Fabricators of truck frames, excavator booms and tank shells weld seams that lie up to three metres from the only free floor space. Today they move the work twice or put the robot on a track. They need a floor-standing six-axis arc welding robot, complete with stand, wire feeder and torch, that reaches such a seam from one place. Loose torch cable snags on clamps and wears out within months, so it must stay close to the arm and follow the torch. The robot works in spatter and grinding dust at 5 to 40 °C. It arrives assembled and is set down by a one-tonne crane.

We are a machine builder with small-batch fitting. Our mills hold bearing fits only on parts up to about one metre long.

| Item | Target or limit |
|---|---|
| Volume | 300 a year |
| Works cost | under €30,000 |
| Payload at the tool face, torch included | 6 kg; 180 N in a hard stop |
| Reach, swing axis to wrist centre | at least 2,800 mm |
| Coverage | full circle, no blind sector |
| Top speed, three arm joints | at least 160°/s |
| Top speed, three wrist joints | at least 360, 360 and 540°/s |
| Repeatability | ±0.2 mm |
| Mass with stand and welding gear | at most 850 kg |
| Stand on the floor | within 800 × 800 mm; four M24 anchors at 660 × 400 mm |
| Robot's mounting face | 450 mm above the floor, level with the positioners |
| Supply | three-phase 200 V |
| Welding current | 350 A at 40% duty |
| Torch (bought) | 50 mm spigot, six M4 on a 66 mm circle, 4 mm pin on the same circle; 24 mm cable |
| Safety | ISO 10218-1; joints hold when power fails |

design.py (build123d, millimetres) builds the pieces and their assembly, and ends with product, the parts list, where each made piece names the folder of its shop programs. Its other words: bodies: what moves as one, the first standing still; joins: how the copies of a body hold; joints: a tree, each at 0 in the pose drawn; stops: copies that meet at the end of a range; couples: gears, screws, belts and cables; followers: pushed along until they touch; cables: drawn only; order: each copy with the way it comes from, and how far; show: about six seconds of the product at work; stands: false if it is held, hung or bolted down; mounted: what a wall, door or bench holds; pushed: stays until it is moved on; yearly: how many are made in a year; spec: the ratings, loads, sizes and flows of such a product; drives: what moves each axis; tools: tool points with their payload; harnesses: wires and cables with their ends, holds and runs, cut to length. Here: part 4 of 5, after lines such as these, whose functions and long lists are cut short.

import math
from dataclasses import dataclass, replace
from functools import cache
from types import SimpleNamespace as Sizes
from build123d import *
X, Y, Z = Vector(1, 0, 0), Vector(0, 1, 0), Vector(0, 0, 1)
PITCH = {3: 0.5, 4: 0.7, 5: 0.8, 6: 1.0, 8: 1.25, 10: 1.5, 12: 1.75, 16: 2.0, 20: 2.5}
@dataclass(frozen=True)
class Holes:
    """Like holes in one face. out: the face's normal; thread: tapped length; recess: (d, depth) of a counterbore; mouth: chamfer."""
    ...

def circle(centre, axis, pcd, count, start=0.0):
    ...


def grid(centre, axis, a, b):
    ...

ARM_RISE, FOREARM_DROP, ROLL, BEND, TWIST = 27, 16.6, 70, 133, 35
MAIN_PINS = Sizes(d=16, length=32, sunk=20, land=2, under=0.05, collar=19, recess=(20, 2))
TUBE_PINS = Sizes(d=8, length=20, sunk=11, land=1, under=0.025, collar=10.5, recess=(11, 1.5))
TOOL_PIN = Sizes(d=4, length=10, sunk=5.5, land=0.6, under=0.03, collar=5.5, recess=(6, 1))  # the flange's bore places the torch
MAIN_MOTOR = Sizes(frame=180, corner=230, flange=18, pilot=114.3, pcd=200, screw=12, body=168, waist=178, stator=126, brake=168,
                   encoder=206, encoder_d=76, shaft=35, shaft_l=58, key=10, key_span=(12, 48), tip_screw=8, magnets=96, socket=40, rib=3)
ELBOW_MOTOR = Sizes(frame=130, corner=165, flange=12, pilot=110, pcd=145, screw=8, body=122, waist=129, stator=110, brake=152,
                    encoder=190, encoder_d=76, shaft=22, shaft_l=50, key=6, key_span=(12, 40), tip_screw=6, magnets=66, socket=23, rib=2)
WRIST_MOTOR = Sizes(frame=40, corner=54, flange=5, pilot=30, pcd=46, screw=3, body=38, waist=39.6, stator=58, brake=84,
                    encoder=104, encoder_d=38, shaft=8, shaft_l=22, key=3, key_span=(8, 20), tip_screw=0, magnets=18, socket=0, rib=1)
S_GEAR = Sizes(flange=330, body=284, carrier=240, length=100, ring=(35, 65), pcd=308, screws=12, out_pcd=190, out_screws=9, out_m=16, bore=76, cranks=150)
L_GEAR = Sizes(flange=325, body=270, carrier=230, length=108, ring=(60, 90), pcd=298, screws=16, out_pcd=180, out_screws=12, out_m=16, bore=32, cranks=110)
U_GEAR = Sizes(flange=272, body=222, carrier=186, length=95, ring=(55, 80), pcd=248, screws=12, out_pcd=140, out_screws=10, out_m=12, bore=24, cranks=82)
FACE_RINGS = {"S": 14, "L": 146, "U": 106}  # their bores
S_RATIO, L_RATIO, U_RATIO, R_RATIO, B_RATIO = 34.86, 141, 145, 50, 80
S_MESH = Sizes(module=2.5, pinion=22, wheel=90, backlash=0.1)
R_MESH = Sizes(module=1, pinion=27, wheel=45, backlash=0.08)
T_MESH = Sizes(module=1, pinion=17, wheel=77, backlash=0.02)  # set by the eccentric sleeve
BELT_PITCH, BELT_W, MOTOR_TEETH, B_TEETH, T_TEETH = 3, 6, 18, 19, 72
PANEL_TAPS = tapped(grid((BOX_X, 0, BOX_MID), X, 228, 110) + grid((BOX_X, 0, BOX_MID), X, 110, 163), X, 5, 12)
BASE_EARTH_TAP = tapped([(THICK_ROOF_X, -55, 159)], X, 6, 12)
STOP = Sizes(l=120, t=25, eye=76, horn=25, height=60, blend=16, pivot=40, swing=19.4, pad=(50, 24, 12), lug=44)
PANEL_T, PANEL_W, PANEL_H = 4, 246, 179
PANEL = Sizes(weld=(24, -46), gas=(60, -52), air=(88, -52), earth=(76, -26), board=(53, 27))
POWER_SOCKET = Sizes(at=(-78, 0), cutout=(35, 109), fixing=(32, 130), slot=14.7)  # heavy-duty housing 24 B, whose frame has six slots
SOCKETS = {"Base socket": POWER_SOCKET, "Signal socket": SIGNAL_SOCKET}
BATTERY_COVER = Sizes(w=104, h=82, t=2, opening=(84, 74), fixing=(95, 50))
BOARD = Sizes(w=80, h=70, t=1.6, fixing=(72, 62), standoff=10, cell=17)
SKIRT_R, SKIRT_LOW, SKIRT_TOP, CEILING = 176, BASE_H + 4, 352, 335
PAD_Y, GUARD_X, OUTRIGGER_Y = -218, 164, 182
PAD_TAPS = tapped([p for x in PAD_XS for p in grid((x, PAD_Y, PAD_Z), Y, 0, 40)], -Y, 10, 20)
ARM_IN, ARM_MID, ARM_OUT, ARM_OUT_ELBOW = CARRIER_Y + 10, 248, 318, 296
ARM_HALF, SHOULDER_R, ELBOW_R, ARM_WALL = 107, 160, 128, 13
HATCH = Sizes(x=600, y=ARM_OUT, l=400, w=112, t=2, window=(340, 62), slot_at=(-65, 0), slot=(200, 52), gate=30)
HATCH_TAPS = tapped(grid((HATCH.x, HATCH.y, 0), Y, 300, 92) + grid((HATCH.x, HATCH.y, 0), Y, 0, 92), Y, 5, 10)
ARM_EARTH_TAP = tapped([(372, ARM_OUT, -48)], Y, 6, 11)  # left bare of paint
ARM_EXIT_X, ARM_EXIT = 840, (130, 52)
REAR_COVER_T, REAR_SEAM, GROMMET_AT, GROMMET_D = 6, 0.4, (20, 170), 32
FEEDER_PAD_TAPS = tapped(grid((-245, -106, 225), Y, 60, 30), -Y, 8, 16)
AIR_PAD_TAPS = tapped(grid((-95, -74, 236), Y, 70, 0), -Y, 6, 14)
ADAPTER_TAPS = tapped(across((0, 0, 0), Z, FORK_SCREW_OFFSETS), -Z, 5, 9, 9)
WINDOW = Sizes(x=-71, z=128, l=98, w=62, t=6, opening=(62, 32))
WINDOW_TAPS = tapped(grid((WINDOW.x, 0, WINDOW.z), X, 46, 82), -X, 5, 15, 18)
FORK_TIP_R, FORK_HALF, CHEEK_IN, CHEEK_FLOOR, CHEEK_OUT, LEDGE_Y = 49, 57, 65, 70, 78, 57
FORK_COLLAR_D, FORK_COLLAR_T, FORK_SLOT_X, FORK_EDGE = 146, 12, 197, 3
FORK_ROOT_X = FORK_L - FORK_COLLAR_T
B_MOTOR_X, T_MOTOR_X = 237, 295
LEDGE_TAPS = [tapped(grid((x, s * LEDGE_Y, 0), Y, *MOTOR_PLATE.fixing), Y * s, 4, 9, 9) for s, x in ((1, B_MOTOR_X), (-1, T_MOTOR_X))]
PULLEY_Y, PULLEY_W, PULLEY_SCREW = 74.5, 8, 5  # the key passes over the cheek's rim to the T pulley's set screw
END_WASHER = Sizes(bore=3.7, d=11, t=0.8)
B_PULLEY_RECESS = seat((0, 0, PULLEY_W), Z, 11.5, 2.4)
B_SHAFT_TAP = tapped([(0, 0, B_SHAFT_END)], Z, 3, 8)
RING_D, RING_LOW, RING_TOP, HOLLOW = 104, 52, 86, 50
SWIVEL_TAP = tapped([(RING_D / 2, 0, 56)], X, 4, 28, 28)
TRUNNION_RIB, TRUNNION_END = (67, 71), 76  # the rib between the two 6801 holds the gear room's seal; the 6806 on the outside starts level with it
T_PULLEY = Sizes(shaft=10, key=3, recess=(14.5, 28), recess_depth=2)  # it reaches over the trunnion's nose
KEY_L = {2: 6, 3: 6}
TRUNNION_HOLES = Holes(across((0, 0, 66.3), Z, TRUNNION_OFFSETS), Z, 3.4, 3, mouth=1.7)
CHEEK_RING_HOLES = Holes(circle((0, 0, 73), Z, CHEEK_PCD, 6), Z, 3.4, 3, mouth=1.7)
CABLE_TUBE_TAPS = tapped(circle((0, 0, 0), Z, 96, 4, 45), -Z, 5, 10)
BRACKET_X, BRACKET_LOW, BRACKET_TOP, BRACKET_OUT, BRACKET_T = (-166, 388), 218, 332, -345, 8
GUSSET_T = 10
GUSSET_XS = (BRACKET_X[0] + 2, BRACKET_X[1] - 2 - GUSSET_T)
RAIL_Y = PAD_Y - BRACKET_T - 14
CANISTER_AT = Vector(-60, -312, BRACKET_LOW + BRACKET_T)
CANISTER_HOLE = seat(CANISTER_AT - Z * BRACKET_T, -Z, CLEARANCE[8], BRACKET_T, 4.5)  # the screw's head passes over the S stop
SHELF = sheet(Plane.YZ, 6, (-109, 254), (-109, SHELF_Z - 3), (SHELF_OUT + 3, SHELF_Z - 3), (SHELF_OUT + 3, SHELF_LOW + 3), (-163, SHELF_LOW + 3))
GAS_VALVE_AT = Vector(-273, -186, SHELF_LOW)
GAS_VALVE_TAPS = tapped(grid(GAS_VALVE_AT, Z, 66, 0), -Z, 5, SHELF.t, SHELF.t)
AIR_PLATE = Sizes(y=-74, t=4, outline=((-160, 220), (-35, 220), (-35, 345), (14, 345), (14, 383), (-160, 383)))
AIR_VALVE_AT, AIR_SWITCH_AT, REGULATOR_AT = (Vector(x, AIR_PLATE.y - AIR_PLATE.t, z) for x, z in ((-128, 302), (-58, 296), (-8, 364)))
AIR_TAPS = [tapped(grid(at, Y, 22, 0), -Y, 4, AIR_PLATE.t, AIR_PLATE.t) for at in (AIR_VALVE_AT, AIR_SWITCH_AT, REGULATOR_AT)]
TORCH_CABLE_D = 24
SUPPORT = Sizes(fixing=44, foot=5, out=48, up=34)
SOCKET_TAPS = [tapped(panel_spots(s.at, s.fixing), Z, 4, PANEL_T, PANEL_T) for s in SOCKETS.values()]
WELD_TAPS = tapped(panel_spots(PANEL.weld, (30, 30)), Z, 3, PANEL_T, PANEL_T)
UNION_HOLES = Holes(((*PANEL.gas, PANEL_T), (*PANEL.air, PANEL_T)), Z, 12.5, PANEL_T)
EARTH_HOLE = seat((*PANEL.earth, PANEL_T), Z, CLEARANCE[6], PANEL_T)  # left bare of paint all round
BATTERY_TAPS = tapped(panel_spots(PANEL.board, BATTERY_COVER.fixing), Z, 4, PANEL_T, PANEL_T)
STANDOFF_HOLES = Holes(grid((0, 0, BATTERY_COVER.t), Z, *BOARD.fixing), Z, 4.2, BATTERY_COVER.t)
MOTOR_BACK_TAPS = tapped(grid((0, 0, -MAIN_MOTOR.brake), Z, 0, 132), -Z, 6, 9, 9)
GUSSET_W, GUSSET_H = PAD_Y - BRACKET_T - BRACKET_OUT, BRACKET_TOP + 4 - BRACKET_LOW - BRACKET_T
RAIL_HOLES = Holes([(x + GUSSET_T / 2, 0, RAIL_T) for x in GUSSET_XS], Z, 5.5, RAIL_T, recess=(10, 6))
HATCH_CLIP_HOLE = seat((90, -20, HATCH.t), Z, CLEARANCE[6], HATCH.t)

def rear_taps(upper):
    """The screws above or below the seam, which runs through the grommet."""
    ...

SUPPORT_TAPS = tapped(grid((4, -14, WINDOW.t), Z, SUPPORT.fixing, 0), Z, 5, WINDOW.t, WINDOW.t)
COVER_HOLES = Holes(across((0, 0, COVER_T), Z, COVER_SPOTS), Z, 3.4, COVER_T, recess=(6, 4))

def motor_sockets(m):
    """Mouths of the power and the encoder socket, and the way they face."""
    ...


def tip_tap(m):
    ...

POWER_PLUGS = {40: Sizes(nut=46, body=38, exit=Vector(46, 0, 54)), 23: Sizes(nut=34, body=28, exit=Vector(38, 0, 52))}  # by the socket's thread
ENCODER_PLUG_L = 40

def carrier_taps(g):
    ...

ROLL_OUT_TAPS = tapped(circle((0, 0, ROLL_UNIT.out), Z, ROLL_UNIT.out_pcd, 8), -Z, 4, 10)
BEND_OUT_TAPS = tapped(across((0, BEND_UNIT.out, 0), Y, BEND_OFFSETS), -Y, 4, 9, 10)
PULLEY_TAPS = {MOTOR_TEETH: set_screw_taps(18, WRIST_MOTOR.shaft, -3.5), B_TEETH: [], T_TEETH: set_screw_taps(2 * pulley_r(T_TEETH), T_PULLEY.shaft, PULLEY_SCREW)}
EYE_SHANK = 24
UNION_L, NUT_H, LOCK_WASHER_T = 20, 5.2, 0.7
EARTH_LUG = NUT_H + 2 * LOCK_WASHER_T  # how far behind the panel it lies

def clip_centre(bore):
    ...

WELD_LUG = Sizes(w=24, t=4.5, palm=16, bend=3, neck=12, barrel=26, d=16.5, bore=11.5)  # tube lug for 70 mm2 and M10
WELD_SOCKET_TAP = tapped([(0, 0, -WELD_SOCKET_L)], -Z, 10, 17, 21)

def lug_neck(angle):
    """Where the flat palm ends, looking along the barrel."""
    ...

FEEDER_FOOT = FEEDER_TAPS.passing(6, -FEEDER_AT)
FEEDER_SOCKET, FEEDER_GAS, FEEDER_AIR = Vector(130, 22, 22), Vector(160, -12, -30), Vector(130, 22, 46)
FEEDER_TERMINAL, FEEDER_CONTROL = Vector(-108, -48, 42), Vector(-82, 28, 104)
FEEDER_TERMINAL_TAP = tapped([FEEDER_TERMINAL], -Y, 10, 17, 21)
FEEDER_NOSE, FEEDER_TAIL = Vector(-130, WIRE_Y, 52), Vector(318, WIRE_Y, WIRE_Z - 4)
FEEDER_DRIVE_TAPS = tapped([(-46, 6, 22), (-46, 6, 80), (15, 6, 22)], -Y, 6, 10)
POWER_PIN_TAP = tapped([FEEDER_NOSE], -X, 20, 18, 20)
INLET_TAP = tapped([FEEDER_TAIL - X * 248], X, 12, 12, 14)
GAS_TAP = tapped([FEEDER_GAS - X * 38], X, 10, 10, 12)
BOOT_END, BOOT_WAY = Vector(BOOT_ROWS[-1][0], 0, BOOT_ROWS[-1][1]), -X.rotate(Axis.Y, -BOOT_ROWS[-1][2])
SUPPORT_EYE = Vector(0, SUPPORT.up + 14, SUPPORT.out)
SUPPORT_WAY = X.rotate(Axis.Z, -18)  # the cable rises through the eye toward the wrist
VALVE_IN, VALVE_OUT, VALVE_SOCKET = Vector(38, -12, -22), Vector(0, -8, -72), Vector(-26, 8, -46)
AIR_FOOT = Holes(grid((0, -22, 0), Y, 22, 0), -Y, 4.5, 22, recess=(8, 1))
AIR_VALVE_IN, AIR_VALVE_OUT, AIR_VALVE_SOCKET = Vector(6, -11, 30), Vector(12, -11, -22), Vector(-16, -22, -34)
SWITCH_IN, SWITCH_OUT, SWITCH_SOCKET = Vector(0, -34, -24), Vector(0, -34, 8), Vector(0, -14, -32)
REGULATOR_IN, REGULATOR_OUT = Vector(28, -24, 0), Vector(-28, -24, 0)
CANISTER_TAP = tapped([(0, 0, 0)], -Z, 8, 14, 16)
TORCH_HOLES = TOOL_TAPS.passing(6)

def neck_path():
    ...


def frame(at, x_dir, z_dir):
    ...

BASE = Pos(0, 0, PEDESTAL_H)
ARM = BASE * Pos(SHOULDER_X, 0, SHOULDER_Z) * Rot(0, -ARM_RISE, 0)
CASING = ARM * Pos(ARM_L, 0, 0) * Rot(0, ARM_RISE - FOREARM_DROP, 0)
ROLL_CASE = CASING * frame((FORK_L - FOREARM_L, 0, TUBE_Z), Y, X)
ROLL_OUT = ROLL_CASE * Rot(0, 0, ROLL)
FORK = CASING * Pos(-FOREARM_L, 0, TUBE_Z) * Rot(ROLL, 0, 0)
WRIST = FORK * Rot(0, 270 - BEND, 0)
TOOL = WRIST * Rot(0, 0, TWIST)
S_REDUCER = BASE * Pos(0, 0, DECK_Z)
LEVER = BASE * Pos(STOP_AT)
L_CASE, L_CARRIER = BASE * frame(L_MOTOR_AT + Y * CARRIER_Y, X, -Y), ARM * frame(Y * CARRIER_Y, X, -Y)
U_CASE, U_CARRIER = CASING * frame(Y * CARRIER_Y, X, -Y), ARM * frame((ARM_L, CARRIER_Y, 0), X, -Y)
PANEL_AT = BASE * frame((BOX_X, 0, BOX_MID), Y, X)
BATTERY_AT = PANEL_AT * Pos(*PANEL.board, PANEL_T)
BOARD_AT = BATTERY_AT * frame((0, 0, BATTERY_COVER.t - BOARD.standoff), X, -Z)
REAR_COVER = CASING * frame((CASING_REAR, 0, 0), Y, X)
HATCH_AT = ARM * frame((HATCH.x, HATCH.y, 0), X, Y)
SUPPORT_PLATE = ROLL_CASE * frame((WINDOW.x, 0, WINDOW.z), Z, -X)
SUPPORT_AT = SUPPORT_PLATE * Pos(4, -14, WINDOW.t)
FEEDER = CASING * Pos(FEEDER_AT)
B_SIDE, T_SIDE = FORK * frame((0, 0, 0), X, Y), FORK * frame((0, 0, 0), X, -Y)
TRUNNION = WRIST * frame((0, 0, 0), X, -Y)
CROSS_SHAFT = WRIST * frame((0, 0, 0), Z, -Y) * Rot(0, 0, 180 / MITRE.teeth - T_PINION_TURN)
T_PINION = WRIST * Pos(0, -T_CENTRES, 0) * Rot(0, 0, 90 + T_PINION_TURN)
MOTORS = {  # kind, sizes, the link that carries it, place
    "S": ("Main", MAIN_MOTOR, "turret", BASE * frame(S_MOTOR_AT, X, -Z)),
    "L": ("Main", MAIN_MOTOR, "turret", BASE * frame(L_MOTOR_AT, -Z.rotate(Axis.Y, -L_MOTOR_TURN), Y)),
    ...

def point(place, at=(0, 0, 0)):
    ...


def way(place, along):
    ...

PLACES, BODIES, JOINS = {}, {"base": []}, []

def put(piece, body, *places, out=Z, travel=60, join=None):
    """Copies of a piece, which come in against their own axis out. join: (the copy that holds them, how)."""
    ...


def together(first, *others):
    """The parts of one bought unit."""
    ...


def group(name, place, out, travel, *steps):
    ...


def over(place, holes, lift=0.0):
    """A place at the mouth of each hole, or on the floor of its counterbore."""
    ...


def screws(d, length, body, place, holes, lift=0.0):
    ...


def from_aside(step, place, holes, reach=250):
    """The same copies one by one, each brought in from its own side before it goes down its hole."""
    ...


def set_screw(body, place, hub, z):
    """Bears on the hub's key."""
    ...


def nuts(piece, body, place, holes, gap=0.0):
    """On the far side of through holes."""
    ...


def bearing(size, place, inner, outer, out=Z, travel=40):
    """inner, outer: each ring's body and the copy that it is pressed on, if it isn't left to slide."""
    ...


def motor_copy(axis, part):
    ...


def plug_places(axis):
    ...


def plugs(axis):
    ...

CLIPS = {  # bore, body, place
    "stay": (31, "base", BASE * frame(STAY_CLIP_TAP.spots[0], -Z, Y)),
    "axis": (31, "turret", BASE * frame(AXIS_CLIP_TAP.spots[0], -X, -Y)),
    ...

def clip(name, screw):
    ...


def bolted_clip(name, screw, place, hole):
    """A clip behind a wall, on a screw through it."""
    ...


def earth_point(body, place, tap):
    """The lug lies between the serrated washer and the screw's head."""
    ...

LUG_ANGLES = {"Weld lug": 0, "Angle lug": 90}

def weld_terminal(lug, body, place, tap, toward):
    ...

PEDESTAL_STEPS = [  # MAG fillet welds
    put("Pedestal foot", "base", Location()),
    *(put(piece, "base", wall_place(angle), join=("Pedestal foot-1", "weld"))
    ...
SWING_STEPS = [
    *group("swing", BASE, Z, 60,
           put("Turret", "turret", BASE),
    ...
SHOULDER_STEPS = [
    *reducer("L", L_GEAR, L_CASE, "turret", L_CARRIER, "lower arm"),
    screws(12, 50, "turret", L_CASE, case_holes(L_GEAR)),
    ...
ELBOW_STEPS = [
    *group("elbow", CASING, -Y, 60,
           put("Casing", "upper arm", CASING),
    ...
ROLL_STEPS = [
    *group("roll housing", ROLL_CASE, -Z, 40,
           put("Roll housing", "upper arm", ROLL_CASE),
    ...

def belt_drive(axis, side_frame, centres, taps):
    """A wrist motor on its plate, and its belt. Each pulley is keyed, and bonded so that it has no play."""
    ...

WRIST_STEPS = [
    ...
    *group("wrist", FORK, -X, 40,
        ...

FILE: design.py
           put("Countersunk screw M3x10", "wrist", *over(TRUNNION, TRUNNION_HOLES), travel=15),
           bearing("6806", T_SIDE * Pos(0, 0, TRUNNION_RIB[0]), ("wrist", "Trunnion-1"), ("fork", None)),
           put("Cheek ring", "fork", T_SIDE),
           put("Countersunk screw M3x8", "fork", *over(T_SIDE, CHEEK_RING_HOLES), travel=12),
           *belt_drive("B", B_SIDE, B_MOTOR_X, LEDGE_TAPS[0]),
           put("B pulley", "B input", B_PULLEY := B_SIDE * Pos(0, 0, PULLEY_Y), travel=20, join=("B wave generator-1", "glue")),
           put("End washer", "B input", *over(B_PULLEY, B_PULLEY_RECESS, -B_PULLEY_RECESS.depth), travel=10),
           put("Button screw M3x8", "B input", *over(B_PULLEY, B_PULLEY_RECESS, END_WASHER.t - B_PULLEY_RECESS.depth), travel=15),
           *belt_drive("T", T_SIDE, T_MOTOR_X, LEDGE_TAPS[1]),
           *group("T pulley", T_SIDE, Z, 20, put("T pulley", "cross shaft", CROSS_SHAFT * Pos(0, 0, PULLEY_Y), join=("Cross shaft-1", "glue")),
                  set_screw("cross shaft", CROSS_SHAFT, T_PULLEY, PULLEY_Y + PULLEY_SCREW)),
           put("Fork grommet", "fork", FORK * frame((FORK_ROOT_X - 4, 0, 0), Y, X), travel=25, join=("Fork-1", "press"))),
    *from_aside(screws(5, 20, "fork", ROLL_OUT, ADAPTER_TAPS, FORK_COLLAR_T), ROLL_OUT, ADAPTER_TAPS),
]

HARNESS_STEPS = [
    *plugs("S"), *plugs("L"), *plugs("U"),
    put("Harness plate", "upper arm", REAR_COVER),
    screws(5, 16, "upper arm", CASING, rear_taps(upper=False), REAR_COVER_T),
    put("Exit trim", "lower arm", ARM * Pos(ARM_EXIT_X, ARM_MID, -ARM_HALF), out=-Z, travel=25),
    *group("hatch", HATCH_AT, Z, 60, put("Arm hatch", "lower arm", HATCH_AT), put("Hatch trim", "lower arm", HATCH_AT * Pos(*HATCH.slot_at), travel=10),
           *bolted_clip("hatch", 12, HATCH_AT, HATCH_CLIP_HOLE)),
    screws(5, 10, "lower arm", ARM, HATCH_TAPS, HATCH.t),
    *clip("arm", 10), *clip("arm edge", 10), *clip("elbow", 8), *clip("dress", 12),
    *earth_point("base", BASE, BASE_EARTH_TAP), *earth_point("lower arm", ARM, ARM_EARTH_TAP),
]

NOZZLE = TOOL * frame(neck_path() @ 1, Y, neck_path() % 1)

OUTFIT_STEPS = [
    put("Feeder bracket", "upper arm", CASING, out=-Y),
    screws(8, 20, "upper arm", CASING, FEEDER_PAD_TAPS, SHELF.t),
    put("Air plate", "upper arm", CASING, out=-Y),
    screws(6, 16, "upper arm", CASING, AIR_PAD_TAPS, AIR_PLATE.t),
    put("Air valve", "upper arm", CASING * Pos(AIR_VALVE_AT), out=-Y),
    put("Pressure switch", "upper arm", CASING * Pos(AIR_SWITCH_AT), out=-Y),
    together(put("Regulator", "upper arm", CASING * Pos(REGULATOR_AT), out=-Y), put("Regulator knob", "upper arm", CASING * Pos(REGULATOR_AT))),
    *(screws(4, 25, "upper arm", CASING, taps, AIR_FOOT.depth - AIR_FOOT.recess[1]) for taps in AIR_TAPS),
    put("Feeder motor", "upper arm", FEEDER, out=-Y, travel=120),
    screws(6, 12, "upper arm", FEEDER, FEEDER_FOOT),
    put("Feeder drive", "upper arm", FEEDER, out=-Y),
    screws(6, 40, "upper arm", FEEDER, FEEDER_DRIVE_TAPS, 32),
    *weld_terminal("Weld lug", "upper arm", FEEDER, FEEDER_TERMINAL_TAP, X.rotate(Axis.Y, 10)),
    put("Feeder inlet", "upper arm", *over(FEEDER, INLET_TAP), travel=30),
    put("Feeder nipple", "upper arm", *over(FEEDER, GAS_TAP), travel=30),
    put("Gas valve", "upper arm", CASING * Pos(GAS_VALVE_AT), out=-Z),
    screws(5, 10, "upper arm", CASING, GAS_VALVE_TAPS, 4),
    *clip("shelf", 8),
    *group("transport bracket", BASE, -Y, 150,
           put("Transport bracket", "turret", BASE),
           put("Bracket gusset", "turret", *(BASE * frame((x + GUSSET_T, PAD_Y - BRACKET_T, BRACKET_LOW + BRACKET_T), -Y, -X) for x in GUSSET_XS),
               out=Y, join=("Transport bracket-1", "weld")),
           put("Canister", "turret", BASE * Pos(CANISTER_AT)),
           put("Countersunk screw M8x20", "turret", *over(BASE, CANISTER_HOLE), travel=25),
           put("Conduit rail", "turret", RAIL := BASE * Pos(0, RAIL_Y, BRACKET_LOW + BRACKET_T + GUSSET_H)),
           screws(5, 16, "turret", RAIL, RAIL_HOLES)),
    screws(10, 25, "turret", BASE, PAD_TAPS, BRACKET_T),
]

CLOSING_STEPS = [  # the arm's harness is laid, and plugged to the forearm's, before these
    put("Grommet", "upper arm", REAR_COVER * Pos(*GROMMET_AT), travel=20),
    {"put": put("Casing cover", "upper arm", REAR_COVER)["put"], "path": [list(Vector(way(REAR_COVER, along)) * far) for along, far in ((Y, 22), (Z, 20), (Y, 120))]},
    screws(5, 16, "upper arm", CASING, rear_taps(upper=True), REAR_COVER_T),
    *group("panel", PANEL_AT, Z, 60,
           put("Connector panel", "base", PANEL_AT),
           *(put(piece, "base", PANEL_AT * Pos(*s.at, PANEL_T)) for piece, s in SOCKETS.items()),
           *(screws(4, 8, "base", PANEL_AT, taps, 4) for taps in SOCKET_TAPS),
           put("Weld socket", "base", WELD_SOCKET := PANEL_AT * Pos(*PANEL.weld, PANEL_T)),
           screws(3, 8, "base", PANEL_AT, WELD_TAPS, 4),
           *weld_terminal("Angle lug", "base", WELD_SOCKET, WELD_SOCKET_TAP, -X),
           put("Bulkhead union", "base", *over(PANEL_AT, UNION_HOLES), travel=25),
           nuts("Union nut", "base", PANEL_AT, UNION_HOLES),
           put("Earth washer", "base", *over(PANEL_AT, EARTH_HOLE), travel=10),
           put("Earth screw", "base", *over(PANEL_AT, EARTH_HOLE, 1.6), travel=25),
           *(nuts(piece, "base", PANEL_AT, EARTH_HOLE, gap) for piece, gap in  # the earth lug lies under the last nut
             (("Lock washer", 0), ("Nut M6", LOCK_WASHER_T), ("Lock washer", EARTH_LUG - LOCK_WASHER_T), ("Nut M6", EARTH_LUG + 1)))),
    screws(5, 12, "base", BASE, PANEL_TAPS, PANEL_T),
    *group("battery", PANEL_AT, Z, 60,
           put("Battery cover", "base", BATTERY_AT),
           put("Standoff", "base", *(place * Rot(180, 0, 0) for place in over(BATTERY_AT, STANDOFF_HOLES)), out=-Z, join=("Battery cover-1", "press")),
           put("Battery board", "base", BOARD_AT),
           screws(3, 8, "base", BOARD_AT, Holes(grid((0, 0, BOARD.t), Z, *BOARD.fixing), Z, 3, 0))),
    screws(4, 6, "base", PANEL_AT, BATTERY_TAPS, BATTERY_COVER.t),
    *(step for place in (B_SIDE * Pos(0, 0, CHEEK_OUT), T_SIDE * Pos(0, 0, CHEEK_OUT))
      for step in (put("Fork cover", "fork", place), screws(3, 10, "fork", place, COVER_HOLES))),
    put("Support plate", "upper arm", SUPPORT_PLATE),
    screws(5, 16, "upper arm", ROLL_CASE, WINDOW_TAPS, WINDOW.t),
    put("Cable support", "upper arm", SUPPORT_AT),
    screws(5, 10, "upper arm", SUPPORT_PLATE, SUPPORT_TAPS, SUPPORT.foot),
    *clip("tube", 8),
    together(put("Torch mount", "flange", TOOL, travel=55), put("Torch swivel", "wrist", WRIST), put("Torch neck", "flange", TOOL), put("Torch nozzle", "flange", NOZZLE)),
    screws(4, 12, "flange", TOOL, TORCH_HOLES),
    put("Set screw M4x20", "wrist", WRIST * frame((HOLLOW / 2 - 0.05 + 20, 0, SWIVEL_TAP.spots[0][2]), Y, X), travel=30),
    put("Cable boot", "upper arm", FEEDER * Pos(FEEDER_NOSE), out=-X, travel=30),
]
ORDER = PEDESTAL_STEPS + SWING_STEPS + SHOULDER_STEPS + ELBOW_STEPS + ROLL_STEPS + WRIST_STEPS + HARNESS_STEPS + OUTFIT_STEPS + CLOSING_STEPS


# ---- Wiring. The controller and the welding supply stand in cabinets of their own; their cables plug into the base.
# Rails, from the controller through the two base sockets:
#   200 V three-phase, from one servo amplifier a motor: S and L 30 A (80 A while speeding up), U 11 A (30 A), R, B and T 1 A (3 A), each with its earth
#   protective earth, from the power socket's frame to a stud on the connector panel and to the base, and from one of its contacts to the lower arm;
#   the other links are earthed through their motors' bare flanges, and the pedestal through its bare mounting face
#   24 V, from one relay output a brake: S and L 1 A, U 0.5 A, R, B and T 0.3 A
#   5 V 1 A for the six encoders, each with a serial pair to its amplifier; the battery board keeps their turn counts while the controller is off
#   24 V from the welding interface: feeder motor 4 A, gas valve 0.25 A, air valve 0.1 A; tacho, arc voltage, collision and pressure switch go to its inputs
# The welding supply gives 350 A at 40% duty (221 A rms) through the weld socket, the feeder's terminal and the torch cable; it returns through the work.
# The stop buttons are on the controller and its pendant: they drop the amplifiers' contactors and the brake relays, and the springs set the brakes.
# Fuses are in the cabinets: 2 A for each brake, valve and the 5 V rail, 6.3 A for the feeder.
# The amplifiers allow the motors' peaks for a second at most, and hold the rms current to the rated one, which sizes wires and contacts.
# The power socket's six slots hold three modules of four 40 A contacts, a double one of twenty 16 A contacts and a blank; the signal socket has 72 contacts of 10 A.
# All weak signals run as twisted pairs in screened cables. Each encoder's screen has a contact of its own in every plug, from the encoder's frame to the
# signal socket, and is earthed in the controller; the other screens end on the signal socket's earthed frame.
# Through S the wires hang loose between two clips, 450 mm of them along the axis. Heavy conductors are split into thin ones, so that each bears the twist:
# two of 4 mm2 in a 10 mm2 crimp for each pole of S and L, and twelve of 6 mm2 for the welding current, crimped together into one 70 mm2 lug at each end.
# The leads of B and T take the twist of R over the 1.4 m from the clip in the casing to the grommet in the fork.

ARM_HARNESS, FOREARM_HARNESS = ({"name": name, "after": after, "ends": {}, "holds": {}, "wires": [], "cables": []}
                                for name, after in (("Arm", "@transport bracket"), ("Forearm", "@roll housing")))
CONTACTS = {"power": 12, "wrist power": 20, "signal": 72, "forearm power": 18, "forearm signal": 22}
PINS = {name: iter(range(1, count + 1)) for name, count in CONTACTS.items()}


def wire_end(name, on, by, place, at, out, of=ARM_HARNESS, **words):
    of["ends"][name] = {"on": on, "by": by, "at": point(place, at), "out": way(place, out), **words}


def hold(name, place, at, along, of=ARM_HARNESS, **words):
    of["holds"][name] = {**words, "at": point(place, at), "along": way(place, along)}


def via(place, *spots):
    return [point(place, spot) for spot in spots]


def terminals(place, spots):
    return {str(pin): point(place, spot) for pin, spot in enumerate(spots, 1)}


def wire(net, socket, to, size, amps, pair=None):
    """From the next free contact of a base socket. pair: the plugs at which it passes into the forearm's harness."""
    start = f"{socket}.{next(PINS[socket])}"
    middle = f"{pair}.{next(PINS[pair])}" if pair else to
    ARM_HARNESS["wires"].append([net, start, middle, size, amps])
    if pair:
        FOREARM_HARNESS["wires"].append([net, middle, to, size, amps])


def screened(to, cores, first_pin=1, pair=None, screen=None):
    """A cable of twisted pairs from the signal socket. cores: net, colour, amps. screen: the net of its drain wire, where that takes a contact."""
    count = len(cores) + len(cores) % 2
    cores = [*cores, (screen, "green", 0)] if screen else cores
    stations = [(name, [next(PINS[name]) for _ in cores]) for name in ("signal", pair) if name] + [(to, range(first_pin, first_pin + len(cores)))]
    for of, (start, near), (stop, far) in zip((ARM_HARNESS, FOREARM_HARNESS), stations, stations[1:]):
        of["cables"].append({"kind": f"{count}x0.14 screened twisted-pair torsion robot cable with drain wire", "d": {2: 3, 6: 4.2}[count], "from": start, "to": stop,
                             "cores": [[net, str(a), str(b), colour, amps] for (net, colour, amps), a, b in zip(cores, near, far)]})


for name, piece, slots, amps in (("power", "Base socket", -1.5, 40), ("wrist power", "Base socket", 1, 16), ("signal", "Signal socket", 0, 10)):
    wire_end(name, "Connector panel-1", f"heavy-duty {CONTACTS[name]}", PANEL_AT, Vector(*SOCKETS[piece].at, PANEL_T) + Y * (slots * POWER_SOCKET.slot), -Z,
             drawn=f"{piece}-1", amps=amps, keyed="coding pins", fitted_in_place=True)
ARM_HARNESS["ends"]["battery"] = {"board": "Battery board-1", "ref": "J1"}
for name, by, at in (("forearm power", "Micro-Fit 2x9", (75, 58, 182)), ("forearm signal", "DF11 2x11", (60, 47, 210))):  # behind the casing's cover
    for of, other, out in ((ARM_HARNESS, "Forearm", X), (FOREARM_HARNESS, "Arm", -X)):
        wire_end(name, "Casing-1", by, CASING, at, out, of, row=way(CASING, Vector(0, -1, 2)), mates=f"{other}.{name}")

MOTOR_WIRES = {"Main": (2, "4 mm2", 30, "AWG20", 1), "Elbow": (1, "2.5 mm2", 11, "AWG24", 0.5), "Wrist": (1, "AWG22", 1, "AWG24", 0.3)}
# The contacts of U, V, W, PE, brake + and brake -. The standard M23 power insert, 5 + PE, has its earth contact, which is bonded to the shell, in place 3
MOTOR_PINS = {"Main": (1, 2, 3, 4, 5, 6), "Elbow": (1, 2, 6, 3, 4, 5), "Wrist": (1, 2, 3, 4, 5, 6)}
for k, (axis, (kind, m, _, place)) in enumerate(MOTORS.items(), 1):
    power, encoder, (count, size, amps, brake_size, brake_amps) = f"{axis} power", f"{axis} encoder", MOTOR_WIRES[kind]
    socket, power_pair, signal_pair = ("power", None, None) if m.socket else ("wrist power", "forearm power", "forearm signal")
    if m.socket:
        wire_end(power, motor_copy(axis, "stator"), f"M{m.socket} 6", plug_places(axis)[0], POWER_PLUGS[m.socket].exit, X,
                 drawn=motor_copy(axis, "plug"), fitted_in_place=True, keyed="length")
        wire_end(encoder, motor_copy(axis, "encoder"), "M17 7", plug_places(axis)[1], Z * ENCODER_PLUG_L, Z, drawn=f"Encoder plug-{k}", fitted_in_place=True, keyed="length")
    else:
        for name, part, by, mouth in zip((power, encoder), ("stator", "encoder"), ("Micro-Fit 2x3", "Nano-Fit 2x4"), motor_sockets(m)[0]):
            wire_end(name, motor_copy(axis, part), by, place, mouth, Y, FOREARM_HARNESS, row=way(place, Z), keyed="marker sleeves")
    for pin, (phase, colour) in zip(MOTOR_PINS[kind][:4], (("U", "red"), ("V", "white"), ("W", "black"), ("PE", "green-yellow"))):
        wire(f"{phase}_{axis}", socket, f"{power}.{pin}", f"{size} PTFE flex {colour}", amps / count * (phase != "PE"), power_pair)
        ARM_HARNESS["wires"] += ARM_HARNESS["wires"][-1:] * (count - 1)
    for pin, (pole, colour) in zip(MOTOR_PINS[kind][4:], (("+", "orange"), ("-", "blue"))):
        wire(f"BRAKE_{axis}{pole}", "signal", f"{power}.{pin}", f"{brake_size} PTFE flex {colour}", brake_amps, power_pair)
    screened(encoder, (("+5V", "red", 0.15), ("GND", "black", 0.15), (f"DATA_{axis}+", "blue", 0.02), (f"DATA_{axis}-", "white", 0.02),
                       (f"BAT_{axis}", "yellow", 0.001), ("GND", "grey", 0.001)), pair=signal_pair, screen=f"SCREEN_{axis}")
    for pin, (net, contact, _, colour, load) in zip((k, k + 6), ARM_HARNESS["cables"][-1]["cores"][4:]):  # the battery's pair shares the crimps of these cores
        ARM_HARNESS["wires"].append([net, f"battery.{pin}", f"signal.{contact}", f"AWG26 PTFE {colour}", load])
FOREARM_HARNESS["ends"]["T encoder"].update(exit=way(FORK, -Y), row=way(FORK, Z))  # an angled plug

GAS_VALVE, AIR_VALVE, AIR_SWITCH, REGULATOR = (PLACES[piece][0] for piece in ("Gas valve", "Air valve", "Pressure switch", "Regulator"))
wire_end("feeder", "Feeder motor-1", "Micro-Fit 2x4", FEEDER, FEEDER_SOCKET, X, row=way(FEEDER, Z))
wire_end("gas valve", "Gas valve-1", "Micro-Fit 2", GAS_VALVE, VALVE_SOCKET, -X, row=way(GAS_VALVE, Z), keyed="length")
wire_end("air valve", "Air valve-1", "JST XH 2", AIR_VALVE, AIR_VALVE_SOCKET, -Y, row=way(AIR_VALVE, X))
wire_end("air switch", "Pressure switch-1", "JST PH 2", AIR_SWITCH, SWITCH_SOCKET, -Z, row=way(AIR_SWITCH, X))
for net, to, size, amps in (("FEED+", "feeder.1", "AWG20 PTFE flex red", 4), ("FEED-", "feeder.2", "AWG20 PTFE flex black", 4),
                            ("GAS+", "gas valve.1", "AWG24 PTFE flex grey", 0.25), ("GAS-", "gas valve.2", "AWG24 PTFE flex white", 0.25),
                            ("AIR+", "air valve.1", "AWG24 PTFE flex brown", 0.1), ("AIR-", "air valve.2", "AWG24 PTFE flex black", 0.1)):
    wire(net, "signal", to, size, amps)
screened("feeder", (("TACHO+", "blue", 0.02), ("TACHO-", "white", 0.02), ("SHOCK+", "orange", 0.01), ("SHOCK-", "grey", 0.01), ("ARC_SENSE", "red", 0.001)), 3)
screened("air switch", (("AIR_OK+", "brown", 0.01), ("AIR_OK-", "black", 0.01)))

wire_end("frame", "Base socket-1", "screw", PANEL_AT, Vector(*POWER_SOCKET.at, PANEL_T) - Y * 49, -Z, row=way(PANEL_AT, X), pitch=10, mm2=10)
wire_end("earth", "Earth screw-1", "ring M6", PANEL_AT, (*PANEL.earth, -EARTH_LUG), -X, row=way(PANEL_AT, -Z))
wire_end("base earth", "Bonding screw-1", "ring M6", BASE, Vector(BASE_EARTH_TAP.spots[0]) + X * LOCK_WASHER_T, -Z, row=way(BASE, X))
wire_end("arm earth", "Bonding screw-2", "ring M6", ARM, Vector(ARM_EARTH_TAP.spots[0]) + Y * LOCK_WASHER_T, Vector(-1, 0, 1), row=way(ARM, Y))
ARM_HARNESS["wires"] += [["PE", f"frame.{pin}", f"{to}.1", "10 mm2 PTFE flex green-yellow", 0] for pin, to in enumerate(("earth", "base earth"), 1)]
wire("PE", "wrist power", "arm earth.1", "4 mm2 PTFE flex green-yellow", 0)
for name, on, lug in (("weld in", "Weld socket-1", "Angle lug"), ("weld out", "Feeder drive-1", "Weld lug")):
    mouth = lug_neck(LUG_ANGLES[lug]).offset(WELD_LUG.neck + WELD_LUG.barrel)
    wire_end(name, on, "ring M10", PLACES[lug][0], mouth.origin, mouth.z_dir, drawn=f"{lug}-1", mm2=72, amps=250)
ARM_HARNESS["wires"] += [["WELD+", "weld in.1", "weld out.1", "6 mm2 PTFE flex black", 18.5]] * 12
wire_end("gas in", "Bulkhead union-1", "fitting", PANEL_AT, (*PANEL.gas, PANEL_T - UNION_L), -Z)
wire_end("air in", "Bulkhead union-2", "fitting", PANEL_AT, (*PANEL.air, PANEL_T - UNION_L), -Z)
wire_end("gas", "Gas valve-1", "fitting", GAS_VALVE, VALVE_IN, X)
wire_end("air", "Regulator-1", "fitting", REGULATOR, REGULATOR_IN, X)
ARM_HARNESS["cables"] += [{"kind": "black PU hose 6x4", "d": 6, "from": f"{name} in", "to": name} for name in ("gas", "air")]

TORCH_CLIPS = {"holds": {}}
CLIPPED = {"forearm": FOREARM_HARNESS, "roll": FOREARM_HARNESS, "tube": TORCH_CLIPS}  # the other clips hold the arm's harness
for name, (bore, _, place) in CLIPS.items():
    hold(name, place, clip_centre(bore), Y, CLIPPED.get(name, ARM_HARNESS), by=f"Clip {bore}-{PLACES[f'Clip {bore}'].index(place) + 1}")
hold("motors", BASE, (268, -70, 395), -Y)
hold("rear", CASING, (225, -70, 10), Vector(0.2, -0.3, 1))
hold("grommet", REAR_COVER, (*GROMMET_AT, REAR_COVER_T / 2), Z, by="Grommet-1", after="Grommet-1")
hold("outfit", CASING, (-70, -190, 140), Vector(1, 0.4, 0))
hold("wrist", PLACES["Fork grommet"][0], Z * 5, Z, FOREARM_HARNESS, by="Fork grommet-1")


def sleeved(*run, cover="braid"):
    return {"via": list(run), "cover": cover}


ARM_HARNESS["runs"] = [
    *(sleeved(name, length, "stay", cover="ties") for name, length in (("power", 310), ("wrist power", 320), ("signal", 300), ("battery", 360), ("weld in", 220))),
    *([name, length, "stay"] for name, length in (("frame", 305), ("earth", 300), ("base earth", 275), ("gas in", 280), ("air in", 295))),
    ["stay", 610, *via(BASE, (60, 0, 46), (8, 0, 85), (0, 0, 170), (0, 0, 370)), "axis"],
    sleeved("axis", 395, *via(BASE, (25, 0, 615), (100, -4, 640), (185, -8, 590)), "guard"),
    sleeved("guard", 155, *via(BASE, (232, -8, 410)), "motors"),
    sleeved("motors", 190, *via(BASE, (250, -125, 450)), "S power"),
    sleeved("motors", 355, *via(BASE, (262, -105, 450), (255, -85, 540), (230, -85, 625)), "S encoder"),
    sleeved("motors", 375, *via(BASE, (240, -170, 380), (150, -235, 372)), "tower"),
    sleeved("tower", 120, "L power"),
    sleeved("tower", 145, "L encoder"),
    sleeved("guard", 550, *via(BASE, (218, 15, 402), (205, 100, 372), (110, 185, 372), (-10, 225, 350)), "outrigger"),
    sleeved("outrigger", 645, *via(BASE, (-70, 410, 370), (-140, 450, 470), (-120, 440, 560), (0, 370, 615)), "arm", cover="sleeve"),
    ["arm", 80, "arm earth"],
    sleeved("arm", 400, *via(ARM, (430, 338, 0), (620, 302, 0)), "hatch", 310, *via(ARM, (770, 272, -35), (850, 248, -112)), "arm edge", cover="sleeve"),
    # The slack for the U range hangs under the elbow
    sleeved("arm edge", 575, *via(ARM, (1040, 190, -180), (1170, 150, -200), (1290, 110, -145)), "elbow", cover="sleeve"),
    sleeved("elbow", 120, "rear", cover="sleeve"),
    sleeved("rear", 285, *via(CASING, (220, -115, 100), (160, -142, 145)), "dress", 150, "outfit", 158, "shelf", 165, "weld out", cover="conduit 29"),
    sleeved("rear", 150, "U power"),
    sleeved("rear", 170, "U encoder"),
    sleeved("rear", 255, *via(CASING, (228, -30, 110), (205, 15, 165)), "grommet"),
    ["grommet", 90, "forearm power"],
    ["grommet", 110, "forearm signal"],
    sleeved("outfit", 140, "feeder"),
    sleeved("outfit", 400, *via(CASING, (-200, -150, 110), (-330, -150, 60), (-340, -172, 15)), "gas valve"),
    sleeved("outfit", 190, *via(CASING, (-125, -135, 235)), "air valve"),
    sleeved("outfit", 175, *via(CASING, (-85, -125, 205)), "air switch"),
    ["outfit", 220, *via(CASING, (-150, -190, 70)), "gas"],
    ["dress", 360, *via(CASING, (10, -140, 220), (80, -110, 300), (70, -101, 360)), "air"],
]
FOREARM_HARNESS["runs"] = [  # the R motor is plugged on its service loop while the roll drive is held in front of the housing
    ["forearm power", 90, "forearm"],
    ["forearm signal", 60, "forearm"],
    sleeved("forearm", 1299, *via(CASING, (-300, 28, 190), (-750, 24, 180)), *via(ROLL_CASE, (32, 0, 240)), "roll"),
    ["roll", 155, *via(ROLL_CASE, (34, 18, 125), (0, 26, 115), (-22, 8, 138)), "R power"],
    ["roll", 190, *via(ROLL_CASE, (34, 24, 122), (0, 38, 122), (-22, 22, 160)), "R encoder"],
    sleeved("forearm", 1494, *via(CASING, (-300, 0, 200), (-750, -5, 190)), *via(ROLL_CASE, (0, 2, 200), (0, 0, 90), (0, 0, 30)), "wrist"),
    ["wrist", 125, *via(FORK, (320, -8, 30), (280, -11, 32)), "B power"],
    ["wrist", 130, *via(FORK, (320, -15, 28), (285, -35, 30)), "B encoder"],
    ["wrist", 70, "T power"],
    ["wrist", 80, "T encoder"],
]


def two_ends(by, first, last, **words):
    """first, last: (copy, place, at, out)."""
    return {key: {"on": on, "by": by, "at": point(place, at), "out": way(place, out), **words} for key, (on, place, at, out) in (("in", first), ("out", last))}


def hose(name, kind, d, first, last, *run):
    return {"name": name, "ends": two_ends("fitting", first, last), "runs": [["in", *run, "out"]], "cables": [{"kind": kind, "d": d, "from": "in", "to": "out"}]}


BOOT = PLACES["Cable boot"][0]
TORCH_ENDS = two_ends("screw", ("Cable boot-1", BOOT, BOOT_END, BOOT_WAY), ("Torch swivel-1", WRIST, Z * RING_LOW, -Z), amps=60, mm2=10, fitted_in_place=True)
for torch_end in TORCH_ENDS.values():  # a clamping cone grips the copper in a ring round the hoses
    torch_end["pins"] = terminals(Plane(torch_end["at"], z_dir=torch_end["out"]).location, circle((0, 0, 0), Z, 18, 10))
SHOCK_CORES = [["SHOCK+", "1", "1", "orange", 0.01], ["SHOCK-", "2", "2", "grey", 0.01]]
HARNESSES = [  # wire, current, gas and air pass inside the bought feeder to the torch cable's power pin
    ARM_HARNESS,
    FOREARM_HARNESS,
    hose("Gas hose", "red PU hose 10x6.5", 10, ("Gas valve-1", GAS_VALVE, VALVE_OUT, -Z), ("Feeder nipple-1", FEEDER, FEEDER_GAS, X),
         465, *via(CASING, (-260, -195, -72), (-215, -190, -92), (-150, -170, -62), (-75, -145, 30), (-58, -135, 105), (-85, -150, 152))),
    hose("Air to switch", "black PU hose 4x2.5", 4, ("Regulator-1", REGULATOR, REGULATOR_OUT, -X), ("Pressure switch-1", AIR_SWITCH, SWITCH_IN, -Y),
         185, *via(CASING, (-85, -125, 345), (-80, -150, 290))),
    hose("Air to valve", "black PU hose 4x2.5", 4, ("Pressure switch-1", AIR_SWITCH, SWITCH_OUT, -Y), ("Air valve-1", AIR_VALVE, AIR_VALVE_IN, Z),
         280, *via(CASING, (-50, -150, 350), (-75, -115, 415), (-120, -92, 390))),
    hose("Air to feeder", "black PU hose 4x2.5", 4, ("Air valve-1", AIR_VALVE, AIR_VALVE_OUT, -Z), ("Feeder motor-1", FEEDER, FEEDER_AIR, X), 115),
    {"name": "Torch control",  # the collision switch's pair leaves the boot, and plugs into the feeder's control socket
     "ends": {"boot": {"on": "Cable boot-1", "by": "lead", "at": point(BOOT, (-24, 0, 31)), "out": way(BOOT, Z)},
              "feeder": {"on": "Feeder motor-1", "by": "M8 4", "at": point(FEEDER, FEEDER_CONTROL), "out": way(FEEDER, -X)}},
     "runs": [["boot", 75, "feeder"]],
     "cables": [{"kind": "2x0.14 robot cable", "d": 3, "from": "boot", "to": "feeder", "cores": SHOCK_CORES}]},
    {"name": "Torch cable",  # a hose package: eight copper leads, gas and air hoses and the wire's liner lie loose in one sleeve
     "ends": TORCH_ENDS,
     "holds": {**TORCH_CLIPS["holds"], "support": {"by": "Cable support-1", "at": point(SUPPORT_AT, SUPPORT_EYE), "along": way(SUPPORT_AT, SUPPORT_WAY)}},
     "runs": [sleeved("in", 406, *via(CASING, (-868, -126, 155)), "tube", 278, *via(CASING, (-1190, -104, 190)), "support",
                      728, *via(CASING, (-1560, -140, 280), (-1750, -135, 272), (-1842, -70, 226)), "out", cover="sleeve")],
     "wires": [["WELD+", f"in.{pin}", f"out.{pin}", "10 mm2 black", 28] for pin in range(1, 9)]
              + [[net, f"in.{pin}", f"out.{pin}", "AWG24 PTFE orange", 0.01] for pin, net in ((9, "SHOCK+"), (10, "SHOCK-"))],
     "cables": [{"kind": kind, "d": d, "from": "in", "to": "out"} for kind, d in (("black PU hose 6x4", 6), ("black PU hose 4x2.5", 4), ("PTFE liner hose 4x1.5", 4))]},
]
# The conduit for the welding wire, stowed on the transport bracket
CONDUIT = [{"d": 14, "finish": "black rubber", "through": [
    ["upper arm", point(FEEDER, FEEDER_TAIL), way(FEEDER, X)], ["upper arm", point(CASING, (285, -180, 8)), way(CASING, Vector(0.5, 0, -1))],
    ["turret", point(BASE, (1141, -340, 393)), [-1, 0, -0.65]],
    ["turret", point(BASE, (827, -360, 279)), [-1, 0, -0.05]], ["turret", point(BASE, (370, -368, 337)), [-1, 0, 0.13]],
    ["turret", point(BASE, (50, -368, 356)), [-1, 0, 0]], ["turret", point(BASE, (-427, -368, 318)), [-1, 0, -0.15]]]}]

# ---- Pieces

BLUE, BLACK, YELLOW, TEAL = "#1238b4 paint", "#1c1c1e paint", "#dcb80c paint", "#0a62a8 paint"
STEEL, ALLOY, CAST_ALU, BAR_ALU = "mild steel S235", "alloy steel 42CrMo4", "aluminium A356", "aluminium 6061-T6"
MADE = {
    "Pedestal foot": (STEEL, "#77726e paint"), "Pedestal side": (STEEL, "#2a2a2c paint"), "Pedestal end": (STEEL, "#2a2a2c paint"), "Pedestal top": (STEEL, "#2a2a2c paint"),
    "Base": ("cast iron", BLUE), "Turret": ("ductile iron", BLUE), "Lower arm": ("ductile iron", BLUE),
    "Casing": (CAST_ALU, BLUE), "Forearm tube": (CAST_ALU, BLUE), "Roll housing": (CAST_ALU, BLUE), "Fork": (CAST_ALU, BLUE), "Wrist body": (CAST_ALU, BLUE),
    "Roll gearcase": (BAR_ALU, BLUE), "Fork cover": (BAR_ALU, BLUE), "Bearing retainer": (BAR_ALU, BLUE), "Fork adapter": ("steel C45", BLUE),
    "Connector panel": (STEEL, BLUE), "Battery cover": (STEEL, BLUE), "Arm hatch": (STEEL, BLUE), "Casing cover": (STEEL, BLUE), "Cable outrigger": (STEEL, BLUE),
    "Base stay": (STEEL, "zinc steel"), "Harness plate": (STEEL, "zinc steel"), "Motor plate": (STEEL, "zinc steel"),
    "Cable guard": (STEEL, BLACK), "Encoder guard": (STEEL, BLACK), "Air plate": (STEEL, BLACK), "Support plate": (STEEL, BLACK), "Conduit rail": (STEEL, BLACK),
    "Transport bracket": (STEEL, YELLOW), "Bracket gusset": (STEEL, YELLOW), "Feeder bracket": (STEEL, TEAL),
    "Cable tube": ("steel C45", "blackened steel"), "Trunnion": ("steel C45", "blackened steel"), "Tool flange": ("steel C45", "blackened steel"),
    "S pinion": (ALLOY, "steel"), "R pinion": (ALLOY, "steel"), "R wheel": (ALLOY, "steel"), "T pinion": (ALLOY, "steel"), "Ring gear": (ALLOY, "steel"),
    "Cross shaft": (ALLOY, "steel"), "Battery board": ("FR4", "green"), "Roll sleeve": (ALLOY, "steel"),
    "Eccentric sleeve": (ALLOY, "steel"), "Pinion spacer": ("steel C45", "steel"), "Mitre shim": ("stainless steel 304", "steel"),
    "Cheek ring": ("steel C45", "blackened steel"), "Stop lever": (ALLOY, "blackened steel"), "Stop pivot": (ALLOY, "blackened steel"),
}
INSIDES = {"Lower arm": {"inside": BLACK}}


def thread(d, length, start=(0, 0, 0), along=-Z, male=True, pitch=None):
    return {"male": male, "d": d, "pitch": pitch or {**PITCH, 17: 1, 23: 1, 40: 1.5}[d], "from": list(start), "to": list(Vector(start) + along * length)}


def bought(name, finish, grams, material="steel", *taps, own=None):
    threads = [thread(h.d, h.thread, p, -h.out, False) for h in taps for p in h.spots] + [own] * bool(own)
    return {"bought": name, "finish": finish, "material": material, "grams": grams, **({"threads": threads} if threads else {})}


def motor_pieces(kind, m, rating, *grams):
    name = f"AC servo motor 200 V {rating}, {m.frame} frame, with keyed and sealed shaft, 24 V holding brake and absolute encoder"
    power, signal = (m.socket and thread(d, length, mouth, -X) for d, length, mouth in zip((m.socket, 17), (10, 8), motor_sockets(m)[0]))
    return {f"{kind} motor stator": bought(name, "#151517 paint", grams[0], "steel", *[MOTOR_BACK_TAPS] * (m is MAIN_MOTOR), own=power),
            f"{kind} motor rotor": bought(name, "steel", grams[1], "steel", *([tip_tap(m)] if m.tip_screw else [])),
            f"{kind} motor brake": bought(name, "zinc steel", grams[2]),
            f"{kind} motor encoder": bought(name, "#1c1c1e plastic", grams[3], "PBT-GF30", own=signal)}


def reducer_pieces(axis, g, name, *grams):
    return {f"{axis} reducer case": bought(name, BLUE, grams[0]),
            f"{axis} reducer carrier": bought(name, "steel", grams[1], "steel", carrier_taps(g), *[CABLE_TUBE_TAPS] * (g is S_GEAR)),
            f"{axis} main bearing": bought(name, "chrome", grams[2]),
            f"{axis} reducer seal": bought(name, "black rubber", 100, "rubber NBR"),
            "S centre gear" if g is S_GEAR else f"{axis} input gear": bought(name, "steel", grams[3]),
            f"{axis} O-ring": {"bought": f"ORING {g.body - 5}x3"}, f"{axis} face O-ring": {"bought": f"ORING {FACE_RINGS[axis]}x3"}}


R_UNIT = "strain wave reducer size 20, 50:1, hollow shaft, with crossed roller bearing"
B_UNIT = "strain wave reducer size 17, 80:1, flat, sealed and greased for life, with input shaft and crossed roller bearing"
FEEDER_UNIT, TORCH_UNIT = "four-roll wire feeder 24 V 100 W with tacho", "air-cooled robot MIG torch 350 A with swivel, slip rings and collision mount"
BOUGHT = {
    **motor_pieces("Main", MAIN_MOTOR, "3.7 kW from 1500 to 4500 rpm", 12500, 5500, 2200, 300),
    **motor_pieces("Elbow", ELBOW_MOTOR, "1.3 kW from 1500 to 4500 rpm", 5400, 2200, 1100, 300),
    **motor_pieces("Wrist", WRIST_MOTOR, "100 W from 3000 to 6000 rpm", 440, 110, 60, 40),
    **reducer_pieces("S", S_GEAR, "hollow cycloidal reducer 1960 N m, 34.86:1, flange 330, with centre gear", 13000, 19000, 1000, 4500),
    **reducer_pieces("L", L_GEAR, "cycloidal reducer 2800 N m, 141:1, flange 325, with input gear", 14000, 28000, 1000, 800),
    **reducer_pieces("U", U_GEAR, "cycloidal reducer 1200 N m, 145:1, flange 272, with input gear", 8000, 17000, 700, 450),
    "R flexspline": bought(R_UNIT, "steel", 650), "R circular spline": bought(R_UNIT, "steel", 450, "steel", ROLL_OUT_TAPS), "R wave generator": bought(R_UNIT, "steel", 250),
    "B circular spline": bought(B_UNIT, "steel", 260), "B flexspline": bought(B_UNIT, "steel", 260, "steel", BEND_OUT_TAPS),
    "B wave generator": bought(B_UNIT, "steel", 90, "steel", B_SHAFT_TAP),
    "Motor pulley": bought(f"timing pulley HTD 3M, {MOTOR_TEETH} teeth, bore 8 with keyway", "aluminium", 8, "aluminium", *PULLEY_TAPS[MOTOR_TEETH]),
    "B pulley": bought(f"timing pulley HTD 3M, {B_TEETH} teeth, bore 8 with keyway and counterbore", "aluminium", 10, "aluminium"),
    "T pulley": bought(f"timing pulley HTD 3M, {T_TEETH} teeth, recessed hub, bore 10 with keyway", "aluminium", 75, "aluminium", *PULLEY_TAPS[T_TEETH]),
    "B belt": bought("toothed belt HTD 531-3M-6", "black rubber", 8, "rubber CR"), "T belt": bought("toothed belt HTD 726-3M-6", "black rubber", 11, "rubber CR"),
    "Mitre gear": bought("mitre gear module 1.25, 20 teeth, bore 8 with keyway, case hardened and lapped in pairs, 4 N m", "blackened steel", 14),
    **{f"Bearing 6806 {ring}": {"bought": "BEARING 6806"} for ring in ("inner", "outer")},
    **{f"Bearing 6900 {ring}": bought("ball bearing 6900 C3, open, 10 x 22 x 6", "steel", 4.5) for ring in ("inner", "outer")},
    **{f"Bearing 6801 {ring}": bought("ball bearing 6801 C3, open, 12 x 21 x 5", "steel", 3) for ring in ("inner", "outer")},
    **{f"Bearing 6801 2RS {ring}": bought("ball bearing 6801 2RS C3, sealed and greased for life, 12 x 21 x 5", "steel", 3) for ring in ("inner", "outer")},
    **{f"Bearing 6812 {ring}": bought("ball bearing 6812, 60 x 78 x 10", "steel", 52) for ring in ("inner", "outer")},
    **{f"Bearing 6817 {ring}": bought("ball bearing 6817, 85 x 110 x 13", "steel", 135) for ring in ("inner", "outer")},

    **{f"Bearing RA7008 {ring}": bought("sealed crossed roller bearing RA7008, 70 x 86 x 8", "steel", 50) for ring in ("inner", "outer")},
    **{f"Seal {size}": bought(f"radial shaft seal {size} FKM", "black rubber", grams, "rubber FKM")
       for size, grams in (("12x19", 1), ("20x28", 2), ("40x55", 14), ("55x63", 5), ("55x72", 24), ("65x85", 35), ("70x98", 48), ("105x125", 45))},
    **{piece: {"bought": f"ISO4762 {piece[6:]}", "finish": "blackened steel"} for piece in PLACES if piece.startswith("Screw ")},
    **{piece: {"bought": f"ISO4026 {piece[10:]}"} for piece in PLACES if piece.startswith("Set screw ")},
    **{piece: bought(f"rubber-lined cable clip DIN 3016, {piece[5:]} mm", "blackened steel", int(piece[5:])) for piece in PLACES if piece.startswith("Clip ")},
    **{piece: {"bought": f"ISO10642 {piece[18:]}"} for piece in PLACES if piece.startswith("Countersunk screw ")},
    **{piece: {"bought": f"ISO2338 {piece[6:]}"} for piece in PLACES if piece.startswith("Dowel ")},
    **{f"Diamond pin {p.d}x{p.length}": bought(f"diamond locating pin {p.d} m6 x {p.length}, head {p.d - p.under:g}, collar {p.collar}, hardened and ground", "steel", grams)
       for p, grams in ((MAIN_PINS, 40), (TUBE_PINS, 6), (TOOL_PIN, 0.8))},
    **{f"Key {w}x{length}": bought(f"parallel key DIN 6885 A {w} x {w} x {length}", "steel", round(w * w * length / 140, 1)) for w, length in KEY_L.items()},
    "Washer M20": {"bought": "ISO7089 M20"}, "Bonding screw": {"bought": "ISO4762 M6x12", "finish": "zinc steel"},
    "Button screw M3x8": {"bought": "ISO7380 M3x8"}, "End washer": bought("washer DIN 9021 3.7 x 11 x 0.8", "zinc steel", 0.5),
    "Sleeve shim": bought("shim ring DIN 988 20 x 28 x 0.2", "steel", 0.5),
    "Eye bolt": bought("swivel lifting eye bolt M16, 1500 kg in any direction", "zinc steel", 300, own=thread(16, EYE_SHANK)),
    "Standoff": {"bought": "STANDOFF M3x10"}, "Nut M6": {"bought": "ISO4032 M6"}, "Union nut": {"bought": "ISO4035 M12x1"},
    "Earth screw": {"bought": "ISO4762 M6x20", "finish": "zinc steel"}, "Earth washer": {"bought": "ISO7089 M6"}, "Tube O-ring": {"bought": "ORING 72x2"},
    "Buffer": bought("stop buffer 64 x 44 x 36, urethane on a steel plate", "#1c1c1e plastic", 230),
    "Stop pad": bought("urethane pad 50 x 24 x 12, 95 Shore A", "black rubber", 17, "TPU"),
    "Hatch trim": bought("rubber edge trim for a 2 mm wall", "black rubber", 12, "rubber CR"),
    "Exit trim": bought("rubber edge trim for a 15 mm wall", "black rubber", 16, "rubber CR"),
    "Fork grommet": bought("slit strain relief grommet 30 / 9", "black rubber", 8, "rubber CR"),
    "End cap": bought("sealing cap 28 x 7", "black rubber", 4, "rubber NBR"),
    "Grommet": bought("slit cable grommet 32 / 13", "black rubber", 12, "rubber CR"),
    "Grease nipple": bought("grease nipple M8", "zinc steel", 10, own=thread(8, 8)),
    "Inlet nipple": bought("grease nipple M10", "zinc steel", 13, own=thread(10, 8)),
    "Outlet plug": bought("screw plug M10 with hexagon head", "zinc steel", 14, own=thread(10, 8)),
    "Lock washer": bought("serrated lock washer DIN 6798 A 6.4", "zinc steel", 0.4),
    "Vent plug": bought("screw plug M8 with hexagon socket, precoated with a sealing thread lock", "blackened steel", 3, own=thread(8, 8)),
    "Bulkhead union": bought("push-in bulkhead union M12x1 for 6 mm hose", "brass", 25, "brass", own=thread(12, UNION_L, pitch=1)),
    "Base socket": bought("heavy-duty bulkhead socket size 24 B with six-slot frame and crimp modules, 500 V", "#8a8d90 paint", 340, "aluminium"),
    "Signal socket": bought("heavy-duty bulkhead socket size 16 B with 72-pole crimp insert, 250 V", "#8a8d90 paint", 260, "aluminium"),
    "Weld socket": bought("welding current panel socket 35-70, 400 A, with M10 terminal", "#1c1c1e plastic", 120, "brass", WELD_SOCKET_TAP),
    "Weld lug": bought("tinned copper tube lug 70 mm2 M10", "zinc steel", 38, "copper"),
    "Angle lug": bought("tinned copper tube lug 70 mm2 M10, angled 90 degrees", "zinc steel", 45, "copper"),
    "Terminal screw": {"bought": "ISO4762 M10x20", "finish": "zinc steel"}, "Terminal washer": {"bought": "ISO7089 M10"},
    "Main motor plug": bought("angled M40 power plug, 6 pins, 70 A", "#1c1c1e paint", 380, "zinc", own=thread(40, 10, male=False)),
    "Elbow motor plug": bought("angled M23 power plug, 6 pins, 28 A", "#1c1c1e paint", 150, "zinc", own=thread(23, 10, male=False)),
    "Encoder plug": bought("M17 signal plug, 7 pins", "#1c1c1e paint", 45, "zinc", own=thread(17, 8, male=False)),
    "Feeder motor": bought(FEEDER_UNIT, "#2e2c2c plastic", 3200, "steel", FEEDER_DRIVE_TAPS, GAS_TAP),
    "Feeder drive": bought(FEEDER_UNIT, "aluminium", 1500, "aluminium", POWER_PIN_TAP, INLET_TAP, FEEDER_TERMINAL_TAP),
    "Feeder inlet": bought(FEEDER_UNIT, "#c9c29a paint", 300, "brass", own=thread(12, 10)),
    "Feeder nipple": bought(FEEDER_UNIT, "brass", 40, "brass", own=thread(10, 8)),
    "Gas valve": bought("shielding gas solenoid valve 24 V 6 W", "#1c1c1e plastic", 350, "brass"),
    "Air valve": bought("air blast solenoid valve 24 V 2 W", "aluminium", 130, "aluminium"),
    "Pressure switch": bought("in-line air pressure switch 24 V", "#3a3a3c plastic", 70, "aluminium"),
    "Regulator": bought("filter regulator size 20", "aluminium", 220, "aluminium"), "Regulator knob": bought("filter regulator size 20", "#2a2a2c plastic", 15, "acetal (POM)"),
    "Canister": bought("ribbed canister 0.8 l", "#bdb3a6 paint", 500, "aluminium", CANISTER_TAP),
    "Cable support": bought(f"torch cable support clamp {TORCH_CABLE_D} mm", "#2e2c2c plastic", 130, "PA6-GF30"),
    "Cable boot": bought("torch cable power pin with leather sleeve", "#1e201e plastic", 500, "brass", own=thread(20, 16, along=X)),
    "Torch mount": bought(TORCH_UNIT, "#2e2c2c paint", 620, "aluminium"), "Torch swivel": bought(TORCH_UNIT, "#1c1c1e plastic", 300, "brass"),
    "Torch neck": bought(TORCH_UNIT, "#1c1c1e plastic", 280, "copper"), "Torch nozzle": bought(TORCH_UNIT, "blackened steel", 120, "copper"),
}

# The controller narrows L and U together where the wrist would meet the pedestal; each is listed with its whole range
# S and L have buffered stops; U, R, B and T are kept in range by the controller's monitored limits and their brakes
L_BACK = 90 - ARM_RISE  # the lower arm leans back so far from upright
U_FOLD = L_BACK + FOREARM_DROP  # the forearm is folded so far from square to the lower arm


def hinge(name, on, moves, place, axis, span=None, at=(0, 0, 0)):
    return {"name": name, "type": "hinge", "on": on, "moves": moves, "at": point(place, at), "axis": way(place, axis), **({"range": list(span)} if span else {})}


JOINTS = [
    hinge("S", "base", "turret", S_REDUCER, Z, (-180, 180), Z * 50),
    hinge("L", "turret", "lower arm", L_CASE, Z, (L_BACK - 90, L_BACK + 135), Z * 50),
    hinge("U", "lower arm", "upper arm", U_CASE, -Z, (U_FOLD - 80, U_FOLD + 206), Z * 50),
    hinge("R", "upper arm", "fork", ROLL_CASE, Z, (-150 - ROLL, 150 - ROLL), Z * 34),
    hinge("B", "fork", "wrist", FORK, Y, (BEND - 135, BEND + 90)),
    hinge("T", "wrist", "flange", WRIST, Z, (-210 - TWIST, 210 - TWIST), Z * 82),
    *(hinge(f"{axis} rotor", body, f"{axis} rotor", place, Z if axis in "UBT" else -Z) for axis, (_, _, body, place) in MOTORS.items()),
    hinge("centre gear", "turret", "centre gear", BASE, Z, at=Z * CEILING),
    hinge("S stop", "base", "stop lever", LEVER, Z, (-STOP.swing, STOP.swing), Z * (STOP.t / 2)),
    hinge("R input", "upper arm", "R input", ROLL_CASE, Z, at=Z * 45),
    hinge("B input", "fork", "B input", B_SIDE, Z, at=Z * CHEEK_FLOOR),
    # Its belt runs in the fork, so bending the wrist also turns the T motor, which the controller allows for
    hinge("cross shaft", "wrist", "cross shaft", T_SIDE, Z, at=Z * 67),
    hinge("T pinion", "wrist", "T pinion", T_PINION, Z, at=Z * 36),
]
COUPLES = [
    {"follows": "centre gear", "drive": "S", "ratio": -S_RATIO, "between": ["S centre gear-1", "S reducer carrier-1"], "unit": True},
    {"follows": "S rotor", "drive": "centre gear", "ratio": -S_MESH.wheel / S_MESH.pinion, "between": ["S pinion-1", "S centre gear-1"]},
    {"follows": "L rotor", "drive": "L", "ratio": L_RATIO, "between": ["L input gear-1", "L reducer carrier-1"], "unit": True},
    {"follows": "U rotor", "drive": "U", "ratio": -U_RATIO, "between": ["U input gear-1", "U reducer carrier-1"], "unit": True},
    {"follows": "R input", "drive": "R", "ratio": R_RATIO + 1, "between": ["R wave generator-1", "R circular spline-1"], "unit": True},
    {"follows": "R rotor", "drive": "R input", "ratio": -R_MESH.wheel / R_MESH.pinion, "between": ["R pinion-1", "R wheel-1"]},
    {"follows": "B input", "drive": "B", "ratio": -B_RATIO, "between": ["B wave generator-1", "B flexspline-1"], "unit": True},
    {"follows": "B rotor", "drive": "B input", "between": ["Motor pulley-1", "B pulley-1"], "belt": "B belt-1"},
    {"follows": "T pinion", "drive": "T", "ratio": -T_MESH.wheel / T_MESH.pinion, "between": ["T pinion-1", "Ring gear-1"]},
    {"follows": "cross shaft", "drive": "T pinion", "ratio": -1, "between": ["Mitre gear-2", "Mitre gear-1"]},
    {"follows": "T rotor", "drive": "cross shaft", "between": ["Motor pulley-2", "T pulley-1"], "belt": "T belt-1"},
]
# Rated and peak N m, and degrees a second: the motor's torque (23.5, 8.3 and 0.32 N m) through its gearing, or the gearing's rating if that is less.
# The amplifiers hold B to what its flat reducer bears, and T to what its belt and spur gears bear; the mitre gears then carry 2.2 of their 4 N m.
# Top speeds are reached in field weakening, at 4300 rpm on S, L and U; the controller slows a move that needs more torque than is left there.
RATINGS = {"S": (1960, 4900, 180), "L": (2650, 7000, 178), "U": (960, 2700, 178), "R": (19, 56, 410), "B": (15, 29, 410), "T": (4, 10, 610)}
